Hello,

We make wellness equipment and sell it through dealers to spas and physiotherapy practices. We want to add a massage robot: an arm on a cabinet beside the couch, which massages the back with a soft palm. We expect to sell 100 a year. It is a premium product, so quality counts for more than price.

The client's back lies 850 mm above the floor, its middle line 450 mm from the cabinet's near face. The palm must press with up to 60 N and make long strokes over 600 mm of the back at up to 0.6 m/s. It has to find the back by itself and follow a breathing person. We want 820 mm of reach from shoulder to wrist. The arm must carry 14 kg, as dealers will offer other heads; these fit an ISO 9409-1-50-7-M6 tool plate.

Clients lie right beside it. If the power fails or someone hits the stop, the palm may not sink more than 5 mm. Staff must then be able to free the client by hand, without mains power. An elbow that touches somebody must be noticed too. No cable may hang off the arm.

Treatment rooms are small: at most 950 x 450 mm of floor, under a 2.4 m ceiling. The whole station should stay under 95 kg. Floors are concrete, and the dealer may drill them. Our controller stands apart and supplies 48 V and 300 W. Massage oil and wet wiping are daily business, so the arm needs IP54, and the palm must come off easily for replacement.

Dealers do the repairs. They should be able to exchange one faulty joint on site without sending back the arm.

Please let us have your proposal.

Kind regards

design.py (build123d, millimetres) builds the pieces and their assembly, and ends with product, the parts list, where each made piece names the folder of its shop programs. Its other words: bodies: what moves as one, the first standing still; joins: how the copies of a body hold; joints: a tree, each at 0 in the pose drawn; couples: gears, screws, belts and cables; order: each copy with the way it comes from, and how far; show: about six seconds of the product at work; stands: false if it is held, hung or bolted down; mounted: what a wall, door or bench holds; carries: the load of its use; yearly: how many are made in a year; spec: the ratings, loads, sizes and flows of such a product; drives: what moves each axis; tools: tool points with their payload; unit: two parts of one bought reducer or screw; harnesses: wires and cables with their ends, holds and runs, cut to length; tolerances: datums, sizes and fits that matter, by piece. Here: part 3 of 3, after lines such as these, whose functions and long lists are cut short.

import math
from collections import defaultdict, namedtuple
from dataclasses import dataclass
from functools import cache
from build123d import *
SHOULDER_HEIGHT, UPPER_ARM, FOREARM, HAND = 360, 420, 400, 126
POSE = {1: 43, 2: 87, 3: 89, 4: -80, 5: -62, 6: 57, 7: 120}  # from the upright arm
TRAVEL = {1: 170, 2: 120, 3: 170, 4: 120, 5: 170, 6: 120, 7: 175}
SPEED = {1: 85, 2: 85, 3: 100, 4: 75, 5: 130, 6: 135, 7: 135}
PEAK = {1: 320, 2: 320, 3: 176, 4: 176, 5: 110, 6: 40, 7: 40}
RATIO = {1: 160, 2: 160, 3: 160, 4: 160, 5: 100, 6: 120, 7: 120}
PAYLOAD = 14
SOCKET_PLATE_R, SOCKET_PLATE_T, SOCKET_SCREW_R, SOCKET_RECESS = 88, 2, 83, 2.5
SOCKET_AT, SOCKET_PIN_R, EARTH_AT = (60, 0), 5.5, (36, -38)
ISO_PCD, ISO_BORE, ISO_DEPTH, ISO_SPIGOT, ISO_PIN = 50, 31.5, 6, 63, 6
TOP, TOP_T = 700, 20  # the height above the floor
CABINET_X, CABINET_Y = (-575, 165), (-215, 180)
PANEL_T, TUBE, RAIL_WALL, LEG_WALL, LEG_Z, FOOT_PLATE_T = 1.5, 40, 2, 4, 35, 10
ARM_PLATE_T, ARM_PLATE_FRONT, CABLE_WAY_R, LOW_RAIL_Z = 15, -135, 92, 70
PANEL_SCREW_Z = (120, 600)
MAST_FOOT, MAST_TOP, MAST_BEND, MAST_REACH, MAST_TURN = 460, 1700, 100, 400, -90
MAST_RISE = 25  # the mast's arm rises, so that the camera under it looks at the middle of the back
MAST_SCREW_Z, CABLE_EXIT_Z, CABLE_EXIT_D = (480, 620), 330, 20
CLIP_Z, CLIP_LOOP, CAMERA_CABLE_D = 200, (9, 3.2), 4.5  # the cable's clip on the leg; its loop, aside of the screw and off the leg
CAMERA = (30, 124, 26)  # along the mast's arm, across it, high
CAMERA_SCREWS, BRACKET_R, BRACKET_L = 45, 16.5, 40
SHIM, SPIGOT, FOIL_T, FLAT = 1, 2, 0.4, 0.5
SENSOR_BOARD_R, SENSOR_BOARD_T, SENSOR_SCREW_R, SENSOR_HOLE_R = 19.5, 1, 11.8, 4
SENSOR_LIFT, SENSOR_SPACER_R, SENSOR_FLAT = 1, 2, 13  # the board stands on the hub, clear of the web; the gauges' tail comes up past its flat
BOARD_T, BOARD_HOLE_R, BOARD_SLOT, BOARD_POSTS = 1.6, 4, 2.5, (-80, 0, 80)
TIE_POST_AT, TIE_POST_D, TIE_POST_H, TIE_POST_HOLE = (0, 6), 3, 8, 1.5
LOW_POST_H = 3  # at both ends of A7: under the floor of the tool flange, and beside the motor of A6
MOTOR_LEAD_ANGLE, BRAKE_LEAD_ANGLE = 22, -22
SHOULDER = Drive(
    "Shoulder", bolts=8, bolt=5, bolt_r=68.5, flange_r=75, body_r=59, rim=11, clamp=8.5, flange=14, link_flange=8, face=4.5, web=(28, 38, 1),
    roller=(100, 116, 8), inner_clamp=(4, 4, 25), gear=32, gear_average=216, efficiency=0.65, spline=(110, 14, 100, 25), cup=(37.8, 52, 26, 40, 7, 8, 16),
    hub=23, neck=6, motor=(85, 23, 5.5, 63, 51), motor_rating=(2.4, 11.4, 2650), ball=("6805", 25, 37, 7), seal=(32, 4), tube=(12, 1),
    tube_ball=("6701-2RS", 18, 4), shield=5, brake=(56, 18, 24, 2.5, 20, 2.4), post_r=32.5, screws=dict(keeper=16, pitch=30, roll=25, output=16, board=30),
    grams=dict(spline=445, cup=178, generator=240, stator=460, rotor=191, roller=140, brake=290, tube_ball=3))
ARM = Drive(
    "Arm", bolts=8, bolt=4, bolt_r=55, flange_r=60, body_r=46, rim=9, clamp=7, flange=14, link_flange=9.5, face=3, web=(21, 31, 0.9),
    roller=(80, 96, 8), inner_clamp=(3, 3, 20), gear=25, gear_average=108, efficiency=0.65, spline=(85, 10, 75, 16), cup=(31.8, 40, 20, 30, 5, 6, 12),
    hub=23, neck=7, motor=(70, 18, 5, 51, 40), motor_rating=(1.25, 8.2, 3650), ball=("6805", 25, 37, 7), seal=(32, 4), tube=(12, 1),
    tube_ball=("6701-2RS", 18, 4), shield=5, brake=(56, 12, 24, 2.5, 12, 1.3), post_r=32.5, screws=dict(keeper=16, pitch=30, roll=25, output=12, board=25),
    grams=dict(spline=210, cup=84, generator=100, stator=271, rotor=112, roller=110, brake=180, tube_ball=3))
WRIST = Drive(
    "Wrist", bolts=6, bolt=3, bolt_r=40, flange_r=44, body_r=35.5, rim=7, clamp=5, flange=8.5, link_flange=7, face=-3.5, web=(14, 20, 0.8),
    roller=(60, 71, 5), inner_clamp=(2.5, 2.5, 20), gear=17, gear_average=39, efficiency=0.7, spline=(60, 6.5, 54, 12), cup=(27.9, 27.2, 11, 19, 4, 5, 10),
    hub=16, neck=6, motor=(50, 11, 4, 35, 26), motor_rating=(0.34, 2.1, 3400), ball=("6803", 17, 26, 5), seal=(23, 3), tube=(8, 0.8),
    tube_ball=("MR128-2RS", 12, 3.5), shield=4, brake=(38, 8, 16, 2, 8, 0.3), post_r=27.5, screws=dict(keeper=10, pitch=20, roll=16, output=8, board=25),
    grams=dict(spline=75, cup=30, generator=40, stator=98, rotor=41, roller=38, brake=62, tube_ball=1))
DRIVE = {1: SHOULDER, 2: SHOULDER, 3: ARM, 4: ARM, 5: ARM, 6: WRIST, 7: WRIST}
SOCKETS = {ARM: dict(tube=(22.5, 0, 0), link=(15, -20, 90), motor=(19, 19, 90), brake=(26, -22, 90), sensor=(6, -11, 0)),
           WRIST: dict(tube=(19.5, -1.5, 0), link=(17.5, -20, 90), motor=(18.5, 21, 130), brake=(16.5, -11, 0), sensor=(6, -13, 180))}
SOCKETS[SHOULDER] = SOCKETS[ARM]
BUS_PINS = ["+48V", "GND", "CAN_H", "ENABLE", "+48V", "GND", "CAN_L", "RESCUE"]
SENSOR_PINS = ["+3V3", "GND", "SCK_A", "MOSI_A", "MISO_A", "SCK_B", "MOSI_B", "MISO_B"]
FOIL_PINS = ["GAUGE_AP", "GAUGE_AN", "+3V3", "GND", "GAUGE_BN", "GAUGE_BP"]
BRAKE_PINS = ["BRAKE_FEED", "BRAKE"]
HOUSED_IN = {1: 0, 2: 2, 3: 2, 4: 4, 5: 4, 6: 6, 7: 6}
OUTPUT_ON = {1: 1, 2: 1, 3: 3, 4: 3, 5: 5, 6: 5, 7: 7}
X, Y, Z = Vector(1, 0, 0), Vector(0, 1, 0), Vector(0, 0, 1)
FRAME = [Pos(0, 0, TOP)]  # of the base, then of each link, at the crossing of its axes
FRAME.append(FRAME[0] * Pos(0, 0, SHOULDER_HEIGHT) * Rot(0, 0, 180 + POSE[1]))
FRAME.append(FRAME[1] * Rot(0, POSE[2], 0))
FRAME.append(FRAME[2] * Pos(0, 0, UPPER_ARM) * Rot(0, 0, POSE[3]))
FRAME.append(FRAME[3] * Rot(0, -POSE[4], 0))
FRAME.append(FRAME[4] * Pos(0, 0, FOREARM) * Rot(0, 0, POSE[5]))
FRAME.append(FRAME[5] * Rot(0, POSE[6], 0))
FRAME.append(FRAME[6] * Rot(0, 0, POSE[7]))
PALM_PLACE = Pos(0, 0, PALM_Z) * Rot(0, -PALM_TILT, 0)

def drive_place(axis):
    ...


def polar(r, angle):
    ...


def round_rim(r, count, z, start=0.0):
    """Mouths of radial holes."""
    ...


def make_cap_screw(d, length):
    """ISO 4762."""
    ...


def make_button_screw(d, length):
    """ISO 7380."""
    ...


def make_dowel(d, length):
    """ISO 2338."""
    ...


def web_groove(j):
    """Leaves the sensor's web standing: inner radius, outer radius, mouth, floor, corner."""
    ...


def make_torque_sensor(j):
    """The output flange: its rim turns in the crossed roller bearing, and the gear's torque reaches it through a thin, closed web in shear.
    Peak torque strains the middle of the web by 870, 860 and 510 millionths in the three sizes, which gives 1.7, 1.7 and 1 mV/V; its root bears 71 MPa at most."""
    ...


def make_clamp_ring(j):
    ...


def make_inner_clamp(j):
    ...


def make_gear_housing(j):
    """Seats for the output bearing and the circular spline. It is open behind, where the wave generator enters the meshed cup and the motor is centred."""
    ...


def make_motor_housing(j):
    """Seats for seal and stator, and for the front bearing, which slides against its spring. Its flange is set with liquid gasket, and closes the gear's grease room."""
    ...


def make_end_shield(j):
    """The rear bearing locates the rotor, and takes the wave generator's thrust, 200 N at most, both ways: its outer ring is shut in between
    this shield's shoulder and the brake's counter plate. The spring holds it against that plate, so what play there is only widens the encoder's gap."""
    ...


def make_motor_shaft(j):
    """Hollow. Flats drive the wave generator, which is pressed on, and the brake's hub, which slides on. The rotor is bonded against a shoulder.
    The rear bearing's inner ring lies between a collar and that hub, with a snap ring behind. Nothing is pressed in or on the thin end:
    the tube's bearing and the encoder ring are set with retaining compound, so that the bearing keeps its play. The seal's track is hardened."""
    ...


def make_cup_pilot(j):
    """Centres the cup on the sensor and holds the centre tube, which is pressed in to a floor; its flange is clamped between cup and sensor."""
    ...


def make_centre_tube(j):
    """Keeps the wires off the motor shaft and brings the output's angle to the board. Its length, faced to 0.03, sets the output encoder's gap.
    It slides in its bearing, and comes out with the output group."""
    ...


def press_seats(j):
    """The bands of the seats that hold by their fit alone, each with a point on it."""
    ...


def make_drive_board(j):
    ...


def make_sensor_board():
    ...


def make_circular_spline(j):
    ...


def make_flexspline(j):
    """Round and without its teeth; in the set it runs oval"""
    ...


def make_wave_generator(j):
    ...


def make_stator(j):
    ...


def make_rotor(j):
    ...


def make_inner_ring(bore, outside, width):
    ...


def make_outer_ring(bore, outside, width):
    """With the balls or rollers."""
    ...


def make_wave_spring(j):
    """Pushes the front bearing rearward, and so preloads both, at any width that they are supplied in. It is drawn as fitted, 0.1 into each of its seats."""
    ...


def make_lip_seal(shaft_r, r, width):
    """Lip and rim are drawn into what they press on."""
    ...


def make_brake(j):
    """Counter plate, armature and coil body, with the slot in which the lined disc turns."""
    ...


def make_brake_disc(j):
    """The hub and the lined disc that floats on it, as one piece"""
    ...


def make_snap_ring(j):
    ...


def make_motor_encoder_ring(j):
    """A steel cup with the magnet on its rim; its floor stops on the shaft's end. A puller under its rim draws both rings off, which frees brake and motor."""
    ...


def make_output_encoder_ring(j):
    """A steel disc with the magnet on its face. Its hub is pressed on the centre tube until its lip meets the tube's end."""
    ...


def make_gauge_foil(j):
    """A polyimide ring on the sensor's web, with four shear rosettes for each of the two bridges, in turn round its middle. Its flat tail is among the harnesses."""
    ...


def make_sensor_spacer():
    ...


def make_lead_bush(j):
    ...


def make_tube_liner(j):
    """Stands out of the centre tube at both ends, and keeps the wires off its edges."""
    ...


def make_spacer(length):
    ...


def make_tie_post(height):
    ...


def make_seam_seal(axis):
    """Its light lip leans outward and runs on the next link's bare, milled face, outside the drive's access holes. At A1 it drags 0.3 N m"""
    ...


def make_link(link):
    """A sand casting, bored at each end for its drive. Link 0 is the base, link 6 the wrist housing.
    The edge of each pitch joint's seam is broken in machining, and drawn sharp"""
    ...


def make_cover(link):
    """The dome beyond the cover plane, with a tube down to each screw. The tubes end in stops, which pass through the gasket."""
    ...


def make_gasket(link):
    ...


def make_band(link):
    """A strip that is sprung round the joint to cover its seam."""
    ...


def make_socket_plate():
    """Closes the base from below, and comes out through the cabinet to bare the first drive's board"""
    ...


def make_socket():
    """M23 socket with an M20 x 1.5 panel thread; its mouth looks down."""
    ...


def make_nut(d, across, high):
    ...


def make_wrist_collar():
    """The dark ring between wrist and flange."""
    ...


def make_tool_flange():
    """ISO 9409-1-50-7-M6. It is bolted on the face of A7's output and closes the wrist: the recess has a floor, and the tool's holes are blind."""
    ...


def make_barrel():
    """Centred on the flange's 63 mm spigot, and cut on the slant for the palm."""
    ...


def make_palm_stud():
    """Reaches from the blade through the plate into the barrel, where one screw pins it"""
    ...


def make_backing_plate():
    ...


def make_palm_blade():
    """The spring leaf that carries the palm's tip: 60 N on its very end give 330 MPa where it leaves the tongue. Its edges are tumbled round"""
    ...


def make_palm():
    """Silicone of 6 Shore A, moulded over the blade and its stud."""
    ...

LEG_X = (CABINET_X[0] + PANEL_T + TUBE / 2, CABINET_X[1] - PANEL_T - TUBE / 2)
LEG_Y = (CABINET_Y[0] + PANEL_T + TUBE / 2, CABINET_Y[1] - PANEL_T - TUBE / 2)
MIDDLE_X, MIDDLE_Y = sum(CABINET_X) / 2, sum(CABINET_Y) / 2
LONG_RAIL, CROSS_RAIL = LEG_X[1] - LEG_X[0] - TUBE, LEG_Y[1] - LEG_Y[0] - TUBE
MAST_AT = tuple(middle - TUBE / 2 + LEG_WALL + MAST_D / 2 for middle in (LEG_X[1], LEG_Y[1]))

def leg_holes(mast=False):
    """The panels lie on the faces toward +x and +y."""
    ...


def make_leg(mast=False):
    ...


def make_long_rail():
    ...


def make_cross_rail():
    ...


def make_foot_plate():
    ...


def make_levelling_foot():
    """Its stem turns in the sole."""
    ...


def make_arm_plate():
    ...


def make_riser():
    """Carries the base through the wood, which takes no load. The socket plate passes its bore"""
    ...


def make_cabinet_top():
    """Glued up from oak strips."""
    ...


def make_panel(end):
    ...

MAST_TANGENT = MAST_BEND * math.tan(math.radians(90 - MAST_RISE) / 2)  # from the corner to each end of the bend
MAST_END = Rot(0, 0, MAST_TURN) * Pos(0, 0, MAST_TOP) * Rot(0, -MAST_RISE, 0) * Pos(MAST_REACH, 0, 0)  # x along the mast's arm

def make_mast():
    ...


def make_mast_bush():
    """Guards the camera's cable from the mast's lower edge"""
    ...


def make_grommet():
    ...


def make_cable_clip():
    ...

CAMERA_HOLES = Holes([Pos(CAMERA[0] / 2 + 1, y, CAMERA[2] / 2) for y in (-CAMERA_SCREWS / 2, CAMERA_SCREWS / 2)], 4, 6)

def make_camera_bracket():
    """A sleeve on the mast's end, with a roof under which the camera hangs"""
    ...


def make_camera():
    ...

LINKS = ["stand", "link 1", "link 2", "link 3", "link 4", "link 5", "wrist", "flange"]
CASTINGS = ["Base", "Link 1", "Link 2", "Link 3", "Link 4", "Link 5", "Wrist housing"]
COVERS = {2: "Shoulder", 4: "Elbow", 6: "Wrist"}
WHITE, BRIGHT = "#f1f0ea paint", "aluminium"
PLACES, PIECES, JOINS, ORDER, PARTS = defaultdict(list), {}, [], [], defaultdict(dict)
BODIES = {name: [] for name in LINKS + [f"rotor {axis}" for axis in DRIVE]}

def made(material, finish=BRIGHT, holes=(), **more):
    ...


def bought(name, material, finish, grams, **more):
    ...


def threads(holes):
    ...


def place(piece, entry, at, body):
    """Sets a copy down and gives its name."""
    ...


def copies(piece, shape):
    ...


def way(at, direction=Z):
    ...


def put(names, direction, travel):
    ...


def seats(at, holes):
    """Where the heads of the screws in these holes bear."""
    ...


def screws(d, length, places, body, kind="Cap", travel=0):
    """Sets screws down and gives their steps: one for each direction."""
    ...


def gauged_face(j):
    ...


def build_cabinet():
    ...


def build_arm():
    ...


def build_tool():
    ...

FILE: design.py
def close_cabinet():
    stand, leg, head = LINKS[0], Pos(LEG_X[1], LEG_Y[1]), Pos(*MAST_AT) * MAST_END
    camera = bought("depth camera 124 x 30 x 26, USB-C, 5 V 3 W", "aluminium", "dark grey paint", 120, **threads([CAMERA_HOLES._replace(tapped=True)]))
    mast = place("Mast", made("structural steel S355", WHITE), Pos(*MAST_AT), stand)
    bush = place("Mast bush", bought("flanged cable bush 17 x 14", "PA6", "black plastic", 1.3), Pos(*MAST_AT, MAST_FOOT), stand)
    grommet = place("Grommet", bought("push-in grommet 20 x 15, 4 mm panel", "rubber", "black rubber", 2.3, flexible=True),
                    leg * leg_holes(True)["cable"].places[0], stand)
    clip_at = leg * leg_holes(True)["clip"].places[0]
    clip = place("Cable clip", bought("nylon cable loop 4.5, for M4", "PA6", "black plastic", 0.5), clip_at, stand)
    JOINS.append([bush, mast, "glue"])
    ORDER.extend([
        {"group": "mast", "steps": [{"put": [mast]}, put(bush, -Z, 15)]}, put("@mast", Z, 260),
        *screws(6, 8, seats(leg, leg_holes(True)["mast"]), stand, "Button"), put(grommet, -X, 15),
        put(clip, -X, 15), *screws(4, 6, [clip_at * Pos(0, 0, 2)], stand, "Button"),
        put(place("Camera bracket", made("PA12", WHITE), head, stand), way(head, X), 55),
        *screws(4, 8, [head * Pos(-BRACKET_L / 2, 0, BRACKET_R)], stand, "Button"), put(place("Depth camera", camera, head, stand), -way(head), 40),
        *screws(4, 8, seats(head * Pos(0, 0, BRACKET_R - CAMERA[2] / 2), CAMERA_HOLES), stand, "Button")])
    faces = [("End panel", (LEG_X[0], MIDDLE_Y), -X), ("End panel", (LEG_X[1], MIDDLE_Y), X),
             ("Long panel", (MIDDLE_X, LEG_Y[0]), -Y), ("Long panel", (MIDDLE_X, LEG_Y[1]), Y)]
    for name, middle, out in faces:
        at, span = Plane(Vector(middle) + out * TUBE / 2, Z.cross(out), out).location, TUBE + (CROSS_RAIL if out.X else LONG_RAIL)
        ORDER.extend([put(place(name, made("steel DC01", WHITE), at, stand), out, 30),
                      *screws(4, 8, [at * Pos(x, z, PANEL_T) for x in (-span / 2, span / 2) for z in PANEL_SCREW_Z], stand, "Button")])


build_cabinet()
build_arm()
build_tool()
close_cabinet()


def axis_way(axis):
    return way(FRAME[axis], Z if axis % 2 else -Y if axis == 4 else Y)


def rated_torque(axis):
    """What the motor gives all day through the gear, or what the gear bears on average, whichever is less.
    At that torque a shoulder motor loses 300 of its 2650 rpm, and still gives the 2270 of full speed; a wrist motor needs 2700 of its 3400."""
    j = DRIVE[axis]
    return round(min(j.motor_rating[0] * RATIO[axis] * j.efficiency, j.gear_average))


# ================================================================ wiring
# The controller, with its supply, brake chopper (54 V) and stop circuit, stands apart; its cable ends at the M23 socket under the base.
# The stop has two channels: each of a stop button's two contacts drops a monitored contactor, one in +48V and one in ENABLE. Timed relays leave the
# drives 0.5 s to halt and set their brakes under power first (stop category 1). Either contactor alone takes the torque off and lets all brakes fall,
# by a voltage detector on each board and with no processor; after a stop no live wire is left in the arm for a short to feed from.
# When power fails without warning, a clamp on each coil shuts the brakes in about 15 ms, in which the free palm sinks 0.3 mm.
#   +48V     stop channel 1: 15 A for seconds, behind a slow 6.3 A fuse. Two wires and two returns run from board to board.
#   ENABLE   stop channel 2: 48 V, 1 A, fused at 1.6 A. It feeds each board's 12 V gate supply (LM5165, 12 mA) and its brake
#            (0.13 A to open, then chopped to half, 1.5 W). Each board reads it back, and the controller tries the channels in turn at each start.
#            A resistor before each gate supply's capacitor keeps the line from ringing when its contactor closes.
#   RESCUE   48 V, 0.5 A, fused at 1 A, from the controller's battery while its release button is held. With no other power it opens the brakes of
#            A1, A5, A6 and A7: the palm folds away and the arm swings off the couch by hand, while A2, A3 and A4 go on holding it up.
#   +5V      made on each drive board from +48V (LM5166X, 0.2 A), for the encoder heads and for +3V3 (TLV75533, 0.12 A): the drive's
#            processor and the monitor, their two bus transceivers, the detector and the sensor board.
#   PE       from the socket to the stud on the socket plate.
#   CAN_H/L  set points and readings, twisted between the joints; the controller ends one end of the bus, the two wrist boards together the other.
# On each joint: motor, three half bridges, "A.. motor" (9.8 A, or 13.9 A in one wire at a standstill, and 14.6 A for the seconds of peak torque,
# on a plug for 15 A without end and 30 A for seconds; in the wrist 2.1 and 3 A); brake, a switch above it and one below, "A.. brake";
# both encoders, heads under the board; each of the two gauge bridges, a converter of its own on the sensor board, "A.. gauges" and "A.. spine".
# The drive's processor has the motor's encoder and bridge A; a monitor, which can stop the joint by itself, has the output's encoder and bridge B.
# The camera takes 5 V, 0.6 A from its USB cable.
BUS = {0: (20, 6.3), 1: (20, 6.3), 2: (22, 3.3), 3: (22, 2.5), 4: (22, 1.5), 5: (22, 1), 6: (22, 0.5)}  # in each link: AWG, amps
COLOURS = {"+48V": "red", "GND": "black", "ENABLE": "orange", "RESCUE": "violet", "CAN_H": "white", "CAN_L": "blue", "+3V3": "red", "SCK_A": "yellow", "MOSI_A": "green",
           "MISO_A": "violet", "SCK_B": "grey", "MOSI_B": "brown", "MISO_B": "pink", "BRAKE_FEED": "orange", "BRAKE": "brown", "U": "brown", "V": "black", "W": "grey"}
CUT = dict(supply=75, earth=65, gauge=36, last_gauge=19, coupling=40, twist_slack=4, last_slack=11, mast=1960, floor=270)
CUT_BUS, CUT_MOTOR = {SHOULDER: 41, ARM: 41, WRIST: 38}, {SHOULDER: 74, ARM: 68, WRIST: 57}
CUT_BRAKE, CUT_FOIL = {SHOULDER: 35, ARM: 35, WRIST: 43}, {SHOULDER: 25, ARM: 17, WRIST: 10.5}
CUT_TAIL = {1: 175, 2: 200, 3: 160, 4: 190, 5: 160, 6: 120}
# A roll drive's spine runs on through its link to the wall that faces the pitch drive's bore, and is glued there. Its plug lies in sight and reach,
# and is mated while the pitch drive is held off on its own tail, which then lies in a loop. In the link: the glue, the plugs, the way there, the loop.
COUPLING = {1: ((-12, -94, -70), (-12, -94, -25), [(0, -30, -150), (-6, -70, -112)], [(-12, -90, 12), (8, -80, 40), (38, -70, 22), (40, -66, -18), (18, -62, -26)]),
            3: ((-12, 93, -70), (-12, 96, -25), [(0, 25, -140), (-6, 66, -106)], [(-12, 92, 10), (6, 80, 36), (34, 70, 20), (36, 66, -18), (16, 62, -24)]),
            5: ((-12, -86.5, -65), (-12, -88, -22), [(0, -40, -135), (-6, -72, -98)], [(-12, -87, 12), (0, -85, 26), (18, -85, 22), (25, -86, 3), (14, -88, -6)])}
TIE_R, TIE_Z = 2.2, 3.5
# From a drive board's sensor socket to its tie: length and way. In the wrist that socket lies flat, and A7's wires stay low, clear of A6's motor.
SENSE_WAY = {1: (28, (2, -6, 14)), 6: (24, (6, -1, 5), (3.5, 1, 11)), 7: (18, (8, 0, 1.8), (7, 5.5, 1.8))}


def over_board(axis, x, y, z):
    return (drive_place(axis) * Pos(x, y, DRIVE[axis].board_z + BOARD_T + z)).position


def over_sensor(axis, x, y, z):
    return (drive_place(axis) * gauged_face(DRIVE[axis]) * Pos(x, y, SENSOR_LIFT + SENSOR_BOARD_T + z)).position


def plug(axis, key):
    return {"board": PARTS[axis]["drive board"], "ref": f"J{list(SOCKETS[ARM]).index(key) + 1}"}


def bus_wires(link, start, end):
    gauge, amps = BUS[link]
    loads = {"+48V": amps / 2, "GND": amps / 2 + 0.07 * (7 - link), "ENABLE": 0.14 * (7 - link), "RESCUE": 0.5}
    return [[net, f"{start}.{pin}", f"{end}.{pin}", f"AWG{gauge if net in ('+48V', 'GND') else 26} PTFE flex {COLOURS[net]}", round(loads.get(net, 0.05), 2)]
            for pin, net in enumerate(BUS_PINS, 1) if net]


def twisted(run):
    return {"via": run, "cover": "twisted"}

def spine(axis):
    """Loose, fine-stranded wires twist in a drive's centre tube, held at each end. They are laid straight with the joint in the middle of its travel."""
    part, link, (x, y, _) = PARTS[axis], OUTPUT_ON[axis], SOCKETS[DRIVE[axis]]["tube"]
    along, in_link = way(drive_place(axis)), lambda point: (FRAME[link] * Pos(point)).position
    sides = {"rear": over_board, "front": over_sensor}
    if axis < 7:
        holds = {side: {"tie": part[f"{side} post"], "at": over(axis, 0, TIE_R, TIE_Z), "along": along} for side, over in sides.items()}
        mouth, onward = [], [CUT["gauge"], over_sensor(axis, 6, 2, 11), over_sensor(axis, 11, 6, 5), over_sensor(axis, 7, 12, 2)]
    else:
        holds = {side: {"tie": part[f"{side} post"], "at": over(axis, 2.2, 3.8, LOW_POST_H / 2), "along": (over(axis, 1, 1, 0) - over(axis, 0, 0, 0)).normalized()}
                 for side, over in sides.items()}
        mouth = [over_board(axis, -1, 0, -0.5), over_board(axis, -1, -1, -8), over_sensor(axis, -1, -1, -7), over_sensor(axis, -1, 0, -0.5)]
        onward = [CUT["last_gauge"], over_sensor(axis, 7, 8, 1.8), over_sensor(axis, 5, 12, 1.6)]
    ends = {"sense": {**plug(axis, "sensor"), "fitted_in_place": True}, "gauge": {"board": part["sensor board"], "ref": "J1"}}
    cut, *to_post = SENSE_WAY.get(axis, SENSE_WAY[1])
    runs = [["sense", cut, *(over_board(axis, *point) for point in to_post), "rear"],
            ["rear", round((holds["rear"]["at"] - holds["front"]["at"]).length + CUT["twist_slack" if axis < 7 else "last_slack"]), *mouth, "front"], ["front", *onward, "gauge"]]
    wires = [[net, f"sense.{pin}", f"gauge.{pin}", f"AWG30 PTFE flex {COLOURS[net]}", 0.02] for pin, net in enumerate(SENSOR_PINS, 1)]
    if link in COUPLING:
        glued, at, lead, loop = COUPLING[link]
        up = way(FRAME[link])
        ends["bus"] = {**plug(axis, "tube"), "fitted_in_place": True, "keyed": "black housing"}
        ends["coupling"] = {"by": "Nano-Fit 2x4", "body": LINKS[link], "at": in_link(at), "out": -up if axis % 2 else up,
                            "row": way(FRAME[link], X), "mates": f"A{axis + 1 if axis % 2 else axis - 1} spine.coupling"}
        runs.append(["bus", CUT_BUS[DRIVE[axis]], over_board(axis, x / 2, y / 2, 21), "rear"])
        if axis % 2:
            holds["wall"] = {"by": "glue", "on": f"{CASTINGS[link]}-1", "at": in_link(glued), "along": (in_link(at) - in_link(glued)).normalized(), "after": f"@sealed {LINKS[link]}"}
            runs += [twisted(["front", CUT_TAIL[axis], *map(in_link, lead), "wall"]), twisted(["wall", CUT["coupling"], "coupling"])]
        else:
            runs.append(twisted(["coupling", CUT_TAIL[axis], *map(in_link, loop), "front"]))
        wires += bus_wires(link, "bus", "coupling")
    return {"name": f"A{axis} spine", "after": f"@A{axis} sensor board", "ends": ends, "runs": runs, "wires": wires, "holds": holds}


def gauge_tail(axis):
    """The foil's flat tail comes up past the board's flat, into a socket with a flip lock."""
    j, part = DRIVE[axis], PARTS[axis]
    inner, _, mouth, floor, _ = web_groove(j)
    return {"name": f"A{axis} gauges", "after": f"@A{axis} sensor board",
            "ends": {"foil": {"on": part["gauge foil"], "by": "lead", "at": over_sensor(axis, 0, -inner - 3, mouth - floor + FOIL_T - SENSOR_LIFT - SENSOR_BOARD_T),
                              "out": -way(drive_place(axis)), "row": way(drive_place(axis) * gauged_face(DRIVE[axis]), X), "pitch": 0.5},
                     "socket": {"board": part["sensor board"], "ref": "J2"}},
            "runs": [["foil", CUT_FOIL[j], "socket"]],
            "cables": [{"kind": "FFC 6-way 0.5 pitch", "from": "foil", "to": "socket", "cores": [[net, str(pin), str(pin), "orange", 0.01] for pin, net in enumerate(FOIL_PINS, 1)]}]}


def leads(axis, key):
    """The wires that a stator or a brake comes with rise through a notch of the board."""
    j, at = DRIVE[axis], drive_place(axis)
    x, y, _ = SOCKETS[j][key]
    if key == "motor":
        notch, nets, size, amps, top = polar(j.notch_r, MOTOR_LEAD_ANGLE), "UVW", *(("AWG22", 2.1, 16) if j is WRIST else ("AWG16", 13.9, 22))
        unit = {"on": PARTS[axis]["stator"], "at": (at * Pos(*polar(j.lead_r, MOTOR_LEAD_ANGLE), j.stack_end + j.motor[2])).position}
    else:
        notch, nets, size, amps, top = polar(j.notch_r, BRAKE_LEAD_ANGLE), BRAKE_PINS, "AWG26", 0.13, 14
        unit = {"on": PARTS[axis]["brake"], "at": (at * Pos(*polar(j.brake[0] / 2 - 1, BRAKE_LEAD_ANGLE), j.brake_end)).position}
        if j is WRIST:  # out of its side, under the motor's ring
            side = at * round_rim(j.brake[0] / 2, (BRAKE_LEAD_ANGLE,), j.brake_end - 3)[0]
            unit.update(at=side.position, out=way(side))
    return {"name": f"A{axis} {key}", "after": f"@A{axis} drive board",
            "ends": {key: {"by": "lead", "out": way(at), **unit}, "plug": {**plug(axis, key), "fitted_in_place": key == "motor"}},
            "runs": [[key, (CUT_MOTOR if key == "motor" else CUT_BRAKE)[j], over_board(axis, *notch, 2), over_board(axis, (notch[0] + x) / 2, (notch[1] + y) / 2, top), "plug"]],
            "wires": [[net, f"{key}.{pin}", f"plug.{pin}", f"{size} PTFE {COLOURS[net]}", amps] for pin, net in enumerate(nets, 1)]}


def jumper(link, *lengths):
    """From the pitch drive's board to the roll drive's, under the cover. A long one is taped to the pitch drive on its way."""
    j, holds = DRIVE[link], {}
    run = ["pitch", lengths[0], over_board(link, -5, -17, 28), "roll"]
    if j is not WRIST:
        x, y = polar(j.can_r + 1.8, -28)
        holds["tape"] = {"by": "tape", "on": PARTS[link]["motor housing"], "at": (drive_place(link) * Pos(x, y, j.shield_z - 4)).position, "along": way(drive_place(link))}
        run = ["pitch", lengths[0], over_board(link, 27, -21, 19), over_board(link, x + 2, y, 2), "tape", lengths[1], "roll"]
    return {"name": f"{COVERS[link]} jumper", "after": f"@A{link + 1} drive", "wires": bus_wires(link, "pitch", "roll"),
            "ends": {end: {**plug(axis, "link"), "keyed": "white housing"} for end, axis in (("pitch", link), ("roll", link + 1))},
            "holds": holds, "runs": [twisted(run)]}


def supply_lead():
    floor = TOP + SOCKET_RECESS
    return {"name": "Supply", "after": "Earth nut-1",
            "ends": {"socket": {"on": "Socket-1", "by": "solder", "at": [*SOCKET_AT, floor + 6], "out": Z,
                                "pins": {pin: [*(Vector(SOCKET_AT) + Vector(*polar(SOCKET_PIN_R * (pin < 9), 45 * pin), floor + 6))] for pin in range(1, 10)}},
                     "board": {**plug(1, "link"), "keyed": "white housing", "after": "@socket plate"},
                     "earth": {"on": "Earth nut-1", "by": "ring M4", "at": [*EARTH_AT, floor + 3.2], "out": X, "row": Z}},
            "runs": [["socket", CUT["supply"], "board"], ["socket", CUT["earth"], [SOCKET_AT[0] + 6, EARTH_AT[1] / 2, floor + 22], "earth"]],
            "wires": bus_wires(0, "socket", "board") + [["PE", "socket.9", "earth.1", "AWG18 PTFE green-yellow"]]}


def camera_cable():
    head, inside = Pos(*MAST_AT) * MAST_END, LEG_X[1] - TUBE / 2
    bend = Pos(*MAST_AT, MAST_TOP - MAST_TANGENT) * Rot(0, 0, MAST_TURN) * Pos(MAST_BEND, 0, 0)
    down = [(bend * Rot(0, (90 - MAST_RISE) * k / 3, 0) * Pos(-MAST_BEND, 0, 0)).position for k in (3, 2, 1, 0)]
    return {"name": "Camera", "after": "Camera bracket-1",
            "ends": {"camera": {"on": "Depth camera-1", "by": "USB-C", "at": (head * Pos(1, 0, 0)).position, "out": -way(head, X)},
                     "computer": {"by": "open", "at": [inside - 80, CABINET_Y[1] + 15, 4], "out": -Y}},
            "holds": {"clip": {"by": "Cable clip-1", "at": [inside - CLIP_LOOP[1], LEG_Y[1] - CLIP_LOOP[0], CLIP_Z], "along": Z}},
            "runs": [["camera", CUT["mast"], *down, [*MAST_AT, MAST_FOOT], [LEG_X[1] + 10, LEG_Y[1], CABLE_EXIT_Z + 50], [inside, LEG_Y[1], CABLE_EXIT_Z],
                      [inside - 35, LEG_Y[1], CABLE_EXIT_Z - 45], "clip", CUT["floor"], [inside - 40, LEG_Y[1] - TUBE, LOW_RAIL_Z], "computer"]],
            "cables": [{"kind": "USB cable", "d": CAMERA_CABLE_D, "from": "camera", "to": "computer", "amps": 0.6}]}


HARNESSES = [supply_lead(), *[harness(axis) for axis in DRIVE for harness in (gauge_tail, spine)], *[leads(axis, key) for axis in DRIVE for key in ("motor", "brake")],
             jumper(2, 80, 95), jumper(4, 70, 80), jumper(6, 75), camera_cable()]

SHOW = [(0.5, (6, -9, -1, 8, 4, 14, 0)), (1.3, (8, -1, -5, 60, 6, 40, -60)), (0.8, (-5, -10, -14, 25, 0, 40, -120)),
        (1.1, (6, -22, -12, -22, -25, 13, -180)), (1.2, (39, -10, -11, 19, -1, 34, -90)), (1.1, (0, 0, 0, 0, 0, 0, 0))]

if __name__ == "__main__":
    assembly = Compound(children=[
        *copies("Mast leg", make_leg(mast=True)),  # Mast leg
        *copies("Leg", make_leg()),  # Leg
        *copies("Long rail", make_long_rail()),  # Long rail
        *copies("Cross rail", make_cross_rail()),  # Cross rail
        *copies("Arm plate", make_arm_plate()),  # Arm plate
        *copies("Foot plate", make_foot_plate()),  # Foot plate
        *copies("Foot nut", make_nut(10, 16, 5)),  # Foot nut
        *copies("Levelling foot", make_levelling_foot()),  # Levelling foot
        *copies("Riser", make_riser()),  # Riser
        *copies("Dowel 6x16", make_dowel(6, 16)),  # Dowel 6x16
        *copies("Cabinet top", make_cabinet_top()),  # Cabinet top
        *copies("Wood screw", make_button_screw(4, 16)),  # Wood screw
        *copies("Shoulder gear housing", make_gear_housing(SHOULDER)),  # Shoulder gear housing
        *copies("Shoulder motor housing", make_motor_housing(SHOULDER)),  # Shoulder motor housing
        *copies("Shoulder end shield", make_end_shield(SHOULDER)),  # Shoulder end shield
        *copies("Shoulder clamp ring", make_clamp_ring(SHOULDER)),  # Shoulder clamp ring
        *copies("Shoulder torque sensor", make_torque_sensor(SHOULDER)),  # Shoulder torque sensor
        *copies("Shoulder inner clamp", make_inner_clamp(SHOULDER)),  # Shoulder inner clamp
        *copies("Shoulder cup pilot", make_cup_pilot(SHOULDER)),  # Shoulder cup pilot
        *copies("Shoulder centre tube", make_centre_tube(SHOULDER)),  # Shoulder centre tube
        *copies("Shoulder motor shaft", make_motor_shaft(SHOULDER)),  # Shoulder motor shaft
        *copies("Shoulder circular spline", make_circular_spline(SHOULDER)),  # Shoulder circular spline
        *copies("Shoulder flexspline", make_flexspline(SHOULDER)),  # Shoulder flexspline
        *copies("Shoulder wave generator", make_wave_generator(SHOULDER)),  # Shoulder wave generator
        *copies("Shoulder stator", make_stator(SHOULDER)),  # Shoulder stator
        *copies("Shoulder rotor", make_rotor(SHOULDER)),  # Shoulder rotor
        *copies("Shoulder brake", make_brake(SHOULDER)),  # Shoulder brake
        *copies("Shoulder brake disc", make_brake_disc(SHOULDER)),  # Shoulder brake disc
        *copies("Shoulder output seal", make_lip_seal(SHOULDER.lip_r, SHOULDER.throat_r, 3)),  # Shoulder output seal
        *copies("Main shaft seal", make_lip_seal(ARM.shaft_r, ARM.seal[0] / 2, ARM.seal[1])),  # Main shaft seal
        *copies("Main lead bush", make_lead_bush(ARM)),  # Main lead bush
        *copies("Shoulder tube liner", make_tube_liner(SHOULDER)),  # Shoulder tube liner
        *copies("Main wave spring", make_wave_spring(ARM)),  # Main wave spring
        *copies("Main snap ring", make_snap_ring(ARM)),  # Main snap ring
        *copies("Main motor encoder ring", make_motor_encoder_ring(ARM)),  # Main motor encoder ring
        *copies("Main output encoder ring", make_output_encoder_ring(ARM)),  # Main output encoder ring
        *copies("Main drive board", make_drive_board(ARM)),  # Main drive board
        *copies("Shoulder gauge foil", make_gauge_foil(SHOULDER)),  # Shoulder gauge foil
        *copies("Sensor board", make_sensor_board()),  # Sensor board
        *copies("Sensor spacer", make_sensor_spacer()),  # Sensor spacer
        *copies("Tie post", make_tie_post(TIE_POST_H)),  # Tie post
        *copies("Low tie post", make_tie_post(LOW_POST_H)),  # Low tie post
        *copies("Shoulder roller bearing inner", make_inner_ring(*SHOULDER.roller)),  # Shoulder roller bearing inner
        *copies("Shoulder roller bearing outer", make_outer_ring(*SHOULDER.roller)),  # Shoulder roller bearing outer
        *copies("Main motor bearing inner", make_inner_ring(*ARM.ball[1:])),  # Main motor bearing inner
        *copies("Main motor bearing outer", make_outer_ring(*ARM.ball[1:])),  # Main motor bearing outer
        *copies("Main tube bearing inner", make_inner_ring(ARM.tube[0], *ARM.tube_ball[1:])),  # Main tube bearing inner
        *copies("Main tube bearing outer", make_outer_ring(ARM.tube[0], *ARM.tube_ball[1:])),  # Main tube bearing outer
        *copies("Spacer 25", make_spacer(25)),  # Spacer 25
        *copies("Arm gear housing", make_gear_housing(ARM)),  # Arm gear housing
        *copies("Arm motor housing", make_motor_housing(ARM)),  # Arm motor housing
        *copies("Arm end shield", make_end_shield(ARM)),  # Arm end shield
        *copies("Arm clamp ring", make_clamp_ring(ARM)),  # Arm clamp ring
        *copies("Arm torque sensor", make_torque_sensor(ARM)),  # Arm torque sensor
        *copies("Arm inner clamp", make_inner_clamp(ARM)),  # Arm inner clamp
        *copies("Arm cup pilot", make_cup_pilot(ARM)),  # Arm cup pilot
        *copies("Arm centre tube", make_centre_tube(ARM)),  # Arm centre tube
        *copies("Arm motor shaft", make_motor_shaft(ARM)),  # Arm motor shaft
        *copies("Arm circular spline", make_circular_spline(ARM)),  # Arm circular spline
        *copies("Arm flexspline", make_flexspline(ARM)),  # Arm flexspline
        *copies("Arm wave generator", make_wave_generator(ARM)),  # Arm wave generator
        *copies("Arm stator", make_stator(ARM)),  # Arm stator
        *copies("Arm rotor", make_rotor(ARM)),  # Arm rotor
        *copies("Arm brake", make_brake(ARM)),  # Arm brake
        *copies("Arm brake disc", make_brake_disc(ARM)),  # Arm brake disc
        *copies("Arm output seal", make_lip_seal(ARM.lip_r, ARM.throat_r, 3)),  # Arm output seal
        *copies("Arm tube liner", make_tube_liner(ARM)),  # Arm tube liner
        *copies("Arm gauge foil", make_gauge_foil(ARM)),  # Arm gauge foil
        *copies("Arm roller bearing inner", make_inner_ring(*ARM.roller)),  # Arm roller bearing inner
        *copies("Arm roller bearing outer", make_outer_ring(*ARM.roller)),  # Arm roller bearing outer
        *copies("Spacer 19", make_spacer(19)),  # Spacer 19
        *copies("Forearm circular spline", make_circular_spline(ARM)),  # Forearm circular spline
        *copies("Forearm flexspline", make_flexspline(ARM)),  # Forearm flexspline
        *copies("Forearm wave generator", make_wave_generator(ARM)),  # Forearm wave generator
        *copies("Wrist gear housing", make_gear_housing(WRIST)),  # Wrist gear housing
        *copies("Wrist motor housing", make_motor_housing(WRIST)),  # Wrist motor housing
        *copies("Wrist end shield", make_end_shield(WRIST)),  # Wrist end shield
        *copies("Wrist clamp ring", make_clamp_ring(WRIST)),  # Wrist clamp ring
        *copies("Wrist torque sensor", make_torque_sensor(WRIST)),  # Wrist torque sensor
        *copies("Wrist inner clamp", make_inner_clamp(WRIST)),  # Wrist inner clamp
        *copies("Wrist cup pilot", make_cup_pilot(WRIST)),  # Wrist cup pilot
        *copies("Wrist centre tube", make_centre_tube(WRIST)),  # Wrist centre tube
        *copies("Wrist motor shaft", make_motor_shaft(WRIST)),  # Wrist motor shaft
        *copies("Wrist circular spline", make_circular_spline(WRIST)),  # Wrist circular spline
        *copies("Wrist flexspline", make_flexspline(WRIST)),  # Wrist flexspline
        *copies("Wrist wave generator", make_wave_generator(WRIST)),  # Wrist wave generator
        *copies("Wrist stator", make_stator(WRIST)),  # Wrist stator
        *copies("Wrist rotor", make_rotor(WRIST)),  # Wrist rotor
        *copies("Wrist brake", make_brake(WRIST)),  # Wrist brake
        *copies("Wrist brake disc", make_brake_disc(WRIST)),  # Wrist brake disc
        *copies("Wrist output seal", make_lip_seal(WRIST.lip_r, WRIST.throat_r, 3)),  # Wrist output seal
        *copies("Wrist shaft seal", make_lip_seal(WRIST.shaft_r, WRIST.seal[0] / 2, WRIST.seal[1])),  # Wrist shaft seal
        *copies("Wrist lead bush", make_lead_bush(WRIST)),  # Wrist lead bush
        *copies("Wrist tube liner", make_tube_liner(WRIST)),  # Wrist tube liner
        *copies("Wrist wave spring", make_wave_spring(WRIST)),  # Wrist wave spring
        *copies("Wrist snap ring", make_snap_ring(WRIST)),  # Wrist snap ring
        *copies("Wrist motor encoder ring", make_motor_encoder_ring(WRIST)),  # Wrist motor encoder ring
        *copies("Wrist output encoder ring", make_output_encoder_ring(WRIST)),  # Wrist output encoder ring
        *copies("Wrist drive board", make_drive_board(WRIST)),  # Wrist drive board
        *copies("Wrist gauge foil", make_gauge_foil(WRIST)),  # Wrist gauge foil
        *copies("Wrist roller bearing inner", make_inner_ring(*WRIST.roller)),  # Wrist roller bearing inner
        *copies("Wrist roller bearing outer", make_outer_ring(*WRIST.roller)),  # Wrist roller bearing outer
        *copies("Wrist motor bearing inner", make_inner_ring(*WRIST.ball[1:])),  # Wrist motor bearing inner
        *copies("Wrist motor bearing outer", make_outer_ring(*WRIST.ball[1:])),  # Wrist motor bearing outer
        *copies("Wrist tube bearing inner", make_inner_ring(WRIST.tube[0], *WRIST.tube_ball[1:])),  # Wrist tube bearing inner
        *copies("Wrist tube bearing outer", make_outer_ring(WRIST.tube[0], *WRIST.tube_ball[1:])),  # Wrist tube bearing outer
        *copies("Spacer 15", make_spacer(15)),  # Spacer 15
        *copies("Socket plate", make_socket_plate()),  # Socket plate
        *copies("Socket", make_socket()),  # Socket
        *copies("Socket nut", make_nut(20, 24, 3)),  # Socket nut
        *copies("Earth nut", make_nut(4, 7, 3.2)),  # Earth nut
        *copies("Earth lock nut", make_nut(4, 7, 5)),  # Earth lock nut
        *copies("Base", make_link(0)),  # Base
        *copies("Link 1", make_link(1)),  # Link 1
        *copies("Shoulder seam seal", make_seam_seal(1)),  # Shoulder seam seal
        *copies("Link 2", make_link(2)),  # Link 2
        *copies("Link 3", make_link(3)),  # Link 3
        *copies("Arm seam seal", make_seam_seal(3)),  # Arm seam seal
        *copies("Link 4", make_link(4)),  # Link 4
        *copies("Link 5", make_link(5)),  # Link 5
        *copies("Wrist seam seal", make_seam_seal(6)),  # Wrist seam seal
        *copies("Wrist housing", make_link(6)),  # Wrist housing
        *copies("Shoulder gasket", make_gasket(2)),  # Shoulder gasket
        *copies("Shoulder cover", make_cover(2)),  # Shoulder cover
        *copies("Elbow gasket", make_gasket(4)),  # Elbow gasket
        *copies("Elbow cover", make_cover(4)),  # Elbow cover
        *copies("Wrist gasket", make_gasket(6)),  # Wrist gasket
        *copies("Wrist cover", make_cover(6)),  # Wrist cover
        *copies("Waist band", make_band(1)),  # Waist band
        *copies("Arm band", make_band(2)),  # Arm band
        *copies("Wrist collar", make_wrist_collar()),  # Wrist collar
        *copies("Tool flange", make_tool_flange()),  # Tool flange
        *copies("Barrel", make_barrel()),  # Barrel
        *copies("Dowel 4x8", make_dowel(4, 8)),  # Dowel 4x8
        *copies("Dowel 5x10", make_dowel(5, 10)),  # Dowel 5x10
        *copies("Dowel 6x12", make_dowel(6, 12)),  # Dowel 6x12
        *copies("Palm lock screw", make_button_screw(6, 40)),  # Palm lock screw
        *copies("Palm stud", make_palm_stud()),  # Palm stud
        *copies("Backing plate", make_backing_plate()),  # Backing plate
        *copies("Palm blade", make_palm_blade()),  # Palm blade
        *copies("Palm", make_palm()),  # Palm
        *copies("Flange seam seal", make_seam_seal(7)),  # Flange seam seal
        *copies("Mast", make_mast()),  # Mast
        *copies("Mast bush", make_mast_bush()),  # Mast bush
        *copies("Grommet", make_grommet()),  # Grommet
        *copies("Cable clip", make_cable_clip()),  # Cable clip
        *copies("Camera bracket", make_camera_bracket()),  # Camera bracket
        *copies("Depth camera", make_camera()),  # Depth camera
        *copies("End panel", make_panel(end=True)),  # End panel
        *copies("Long panel", make_panel(end=False)),  # Long panel
        *copies("Button screw M2.5x6", make_button_screw(2.5, 6)),  # Button screw M2.5x6
        *copies("Button screw M3x6", make_button_screw(3, 6)),  # Button screw M3x6
        *copies("Button screw M4x6", make_button_screw(4, 6)),  # Button screw M4x6
        *copies("Button screw M4x8", make_button_screw(4, 8)),  # Button screw M4x8
        *copies("Button screw M6x8", make_button_screw(6, 8)),  # Button screw M6x8
        *copies("Cap screw M10x50", make_cap_screw(10, 50)),  # Cap screw M10x50
        *copies("Cap screw M2.5x10", make_cap_screw(2.5, 10)),  # Cap screw M2.5x10
        *copies("Cap screw M2.5x12", make_cap_screw(2.5, 12)),  # Cap screw M2.5x12
        *copies("Cap screw M2.5x20", make_cap_screw(2.5, 20)),  # Cap screw M2.5x20
        *copies("Cap screw M2.5x25", make_cap_screw(2.5, 25)),  # Cap screw M2.5x25
        *copies("Cap screw M2.5x30", make_cap_screw(2.5, 30)),  # Cap screw M2.5x30
        *copies("Cap screw M2.5x8", make_cap_screw(2.5, 8)),  # Cap screw M2.5x8
        *copies("Cap screw M2x8", make_cap_screw(2, 8)),  # Cap screw M2x8
        *copies("Cap screw M2x6", make_cap_screw(2, 6)),  # Cap screw M2x6
        *copies("Cap screw M3x10", make_cap_screw(3, 10)),  # Cap screw M3x10
        *copies("Cap screw M3x12", make_cap_screw(3, 12)),  # Cap screw M3x12
        *copies("Cap screw M3x16", make_cap_screw(3, 16)),  # Cap screw M3x16
        *copies("Cap screw M3x20", make_cap_screw(3, 20)),  # Cap screw M3x20
        *copies("Cap screw M3x8", make_cap_screw(3, 8)),  # Cap screw M3x8
        *copies("Cap screw M4x10", make_cap_screw(4, 10)),  # Cap screw M4x10
        *copies("Cap screw M4x12", make_cap_screw(4, 12)),  # Cap screw M4x12
        *copies("Cap screw M4x16", make_cap_screw(4, 16)),  # Cap screw M4x16
        *copies("Cap screw M4x25", make_cap_screw(4, 25)),  # Cap screw M4x25
        *copies("Cap screw M4x30", make_cap_screw(4, 30)),  # Cap screw M4x30
        *copies("Cap screw M5x10", make_cap_screw(5, 10)),  # Cap screw M5x10
        *copies("Cap screw M5x16", make_cap_screw(5, 16)),  # Cap screw M5x16
        *copies("Cap screw M5x25", make_cap_screw(5, 25)),  # Cap screw M5x25
        *copies("Cap screw M5x30", make_cap_screw(5, 30)),  # Cap screw M5x30
        *copies("Cap screw M6x12", make_cap_screw(6, 12)),  # Cap screw M6x12
        *copies("Cap screw M6x16", make_cap_screw(6, 16)),  # Cap screw M6x16
        *copies("Cap screw M8x16", make_cap_screw(8, 16)),  # Cap screw M8x16
    ])

product = {
    "name": "Massage robot arm",
    "yearly": 100,
    "pieces": PIECES,
    "bodies": BODIES,
    "joins": JOINS,
    "tolerances": press_seats(SHOULDER) | press_seats(ARM) | press_seats(WRIST),
    # These are the arm's own ranges; the controller keeps it clear of the mast and the cabinet.
    "joints": [{"name": f"A{a}", "type": "hinge", "on": LINKS[a - 1], "moves": LINKS[a], "at": drive_place(a).position, "axis": axis_way(a),
                "range": [-TRAVEL[a] - POSE[a], TRAVEL[a] - POSE[a]]} for a in DRIVE]
    + [{"name": f"A{a} rotor", "type": "hinge", "on": LINKS[HOUSED_IN[a]], "moves": f"rotor {a}", "at": drive_place(a).position, "axis": axis_way(a)} for a in DRIVE],
    "couples": [{"follows": f"A{a} rotor", "drive": f"A{a}", "ratio": RATIO[a] * (-1 if a % 2 else 1), "unit": True,
                 "between": [PARTS[a]["wave generator"], PARTS[a]["flexspline"]]} for a in DRIVE],
    "drives": [{"joint": f"A{a}", "by": [PARTS[a]["stator"], PARTS[a]["rotor"]], "rated": rated_torque(a), "peak": PEAK[a], "speed": SPEED[a], "brake": True}
               for a in DRIVE],
    "tools": [{"on": "Tool flange-1", "at": (FRAME[7] * Pos(0, 0, HAND)).position, "payload_kg": PAYLOAD}],
    "harnesses": HARNESSES,
    "order": ORDER,
    "show": [{"move": {f"A{a}": angle for a, angle in zip(DRIVE, angles)}, "seconds": seconds} for seconds, angles in SHOW],
    "carries": [{"on": ["Palm-1"], "newtons": 60, "way": -way(FRAME[7] * PALM_PLACE)}],
    # The installer bolts each foot's lug down with an M10 anchor that suits the floor. The arm's 282 N m pull on one with 400 N at most.
    "stands": False,
    "mounted": [f"Levelling foot-{k}" for k in range(1, 5)],
    "spec": {"grams": 32300 + 800 + 52000, "volts": 48, "watts": 300, "ip": 54, "mates": [["Tool flange-1", f"PCD {ISO_PCD}"]]},
}
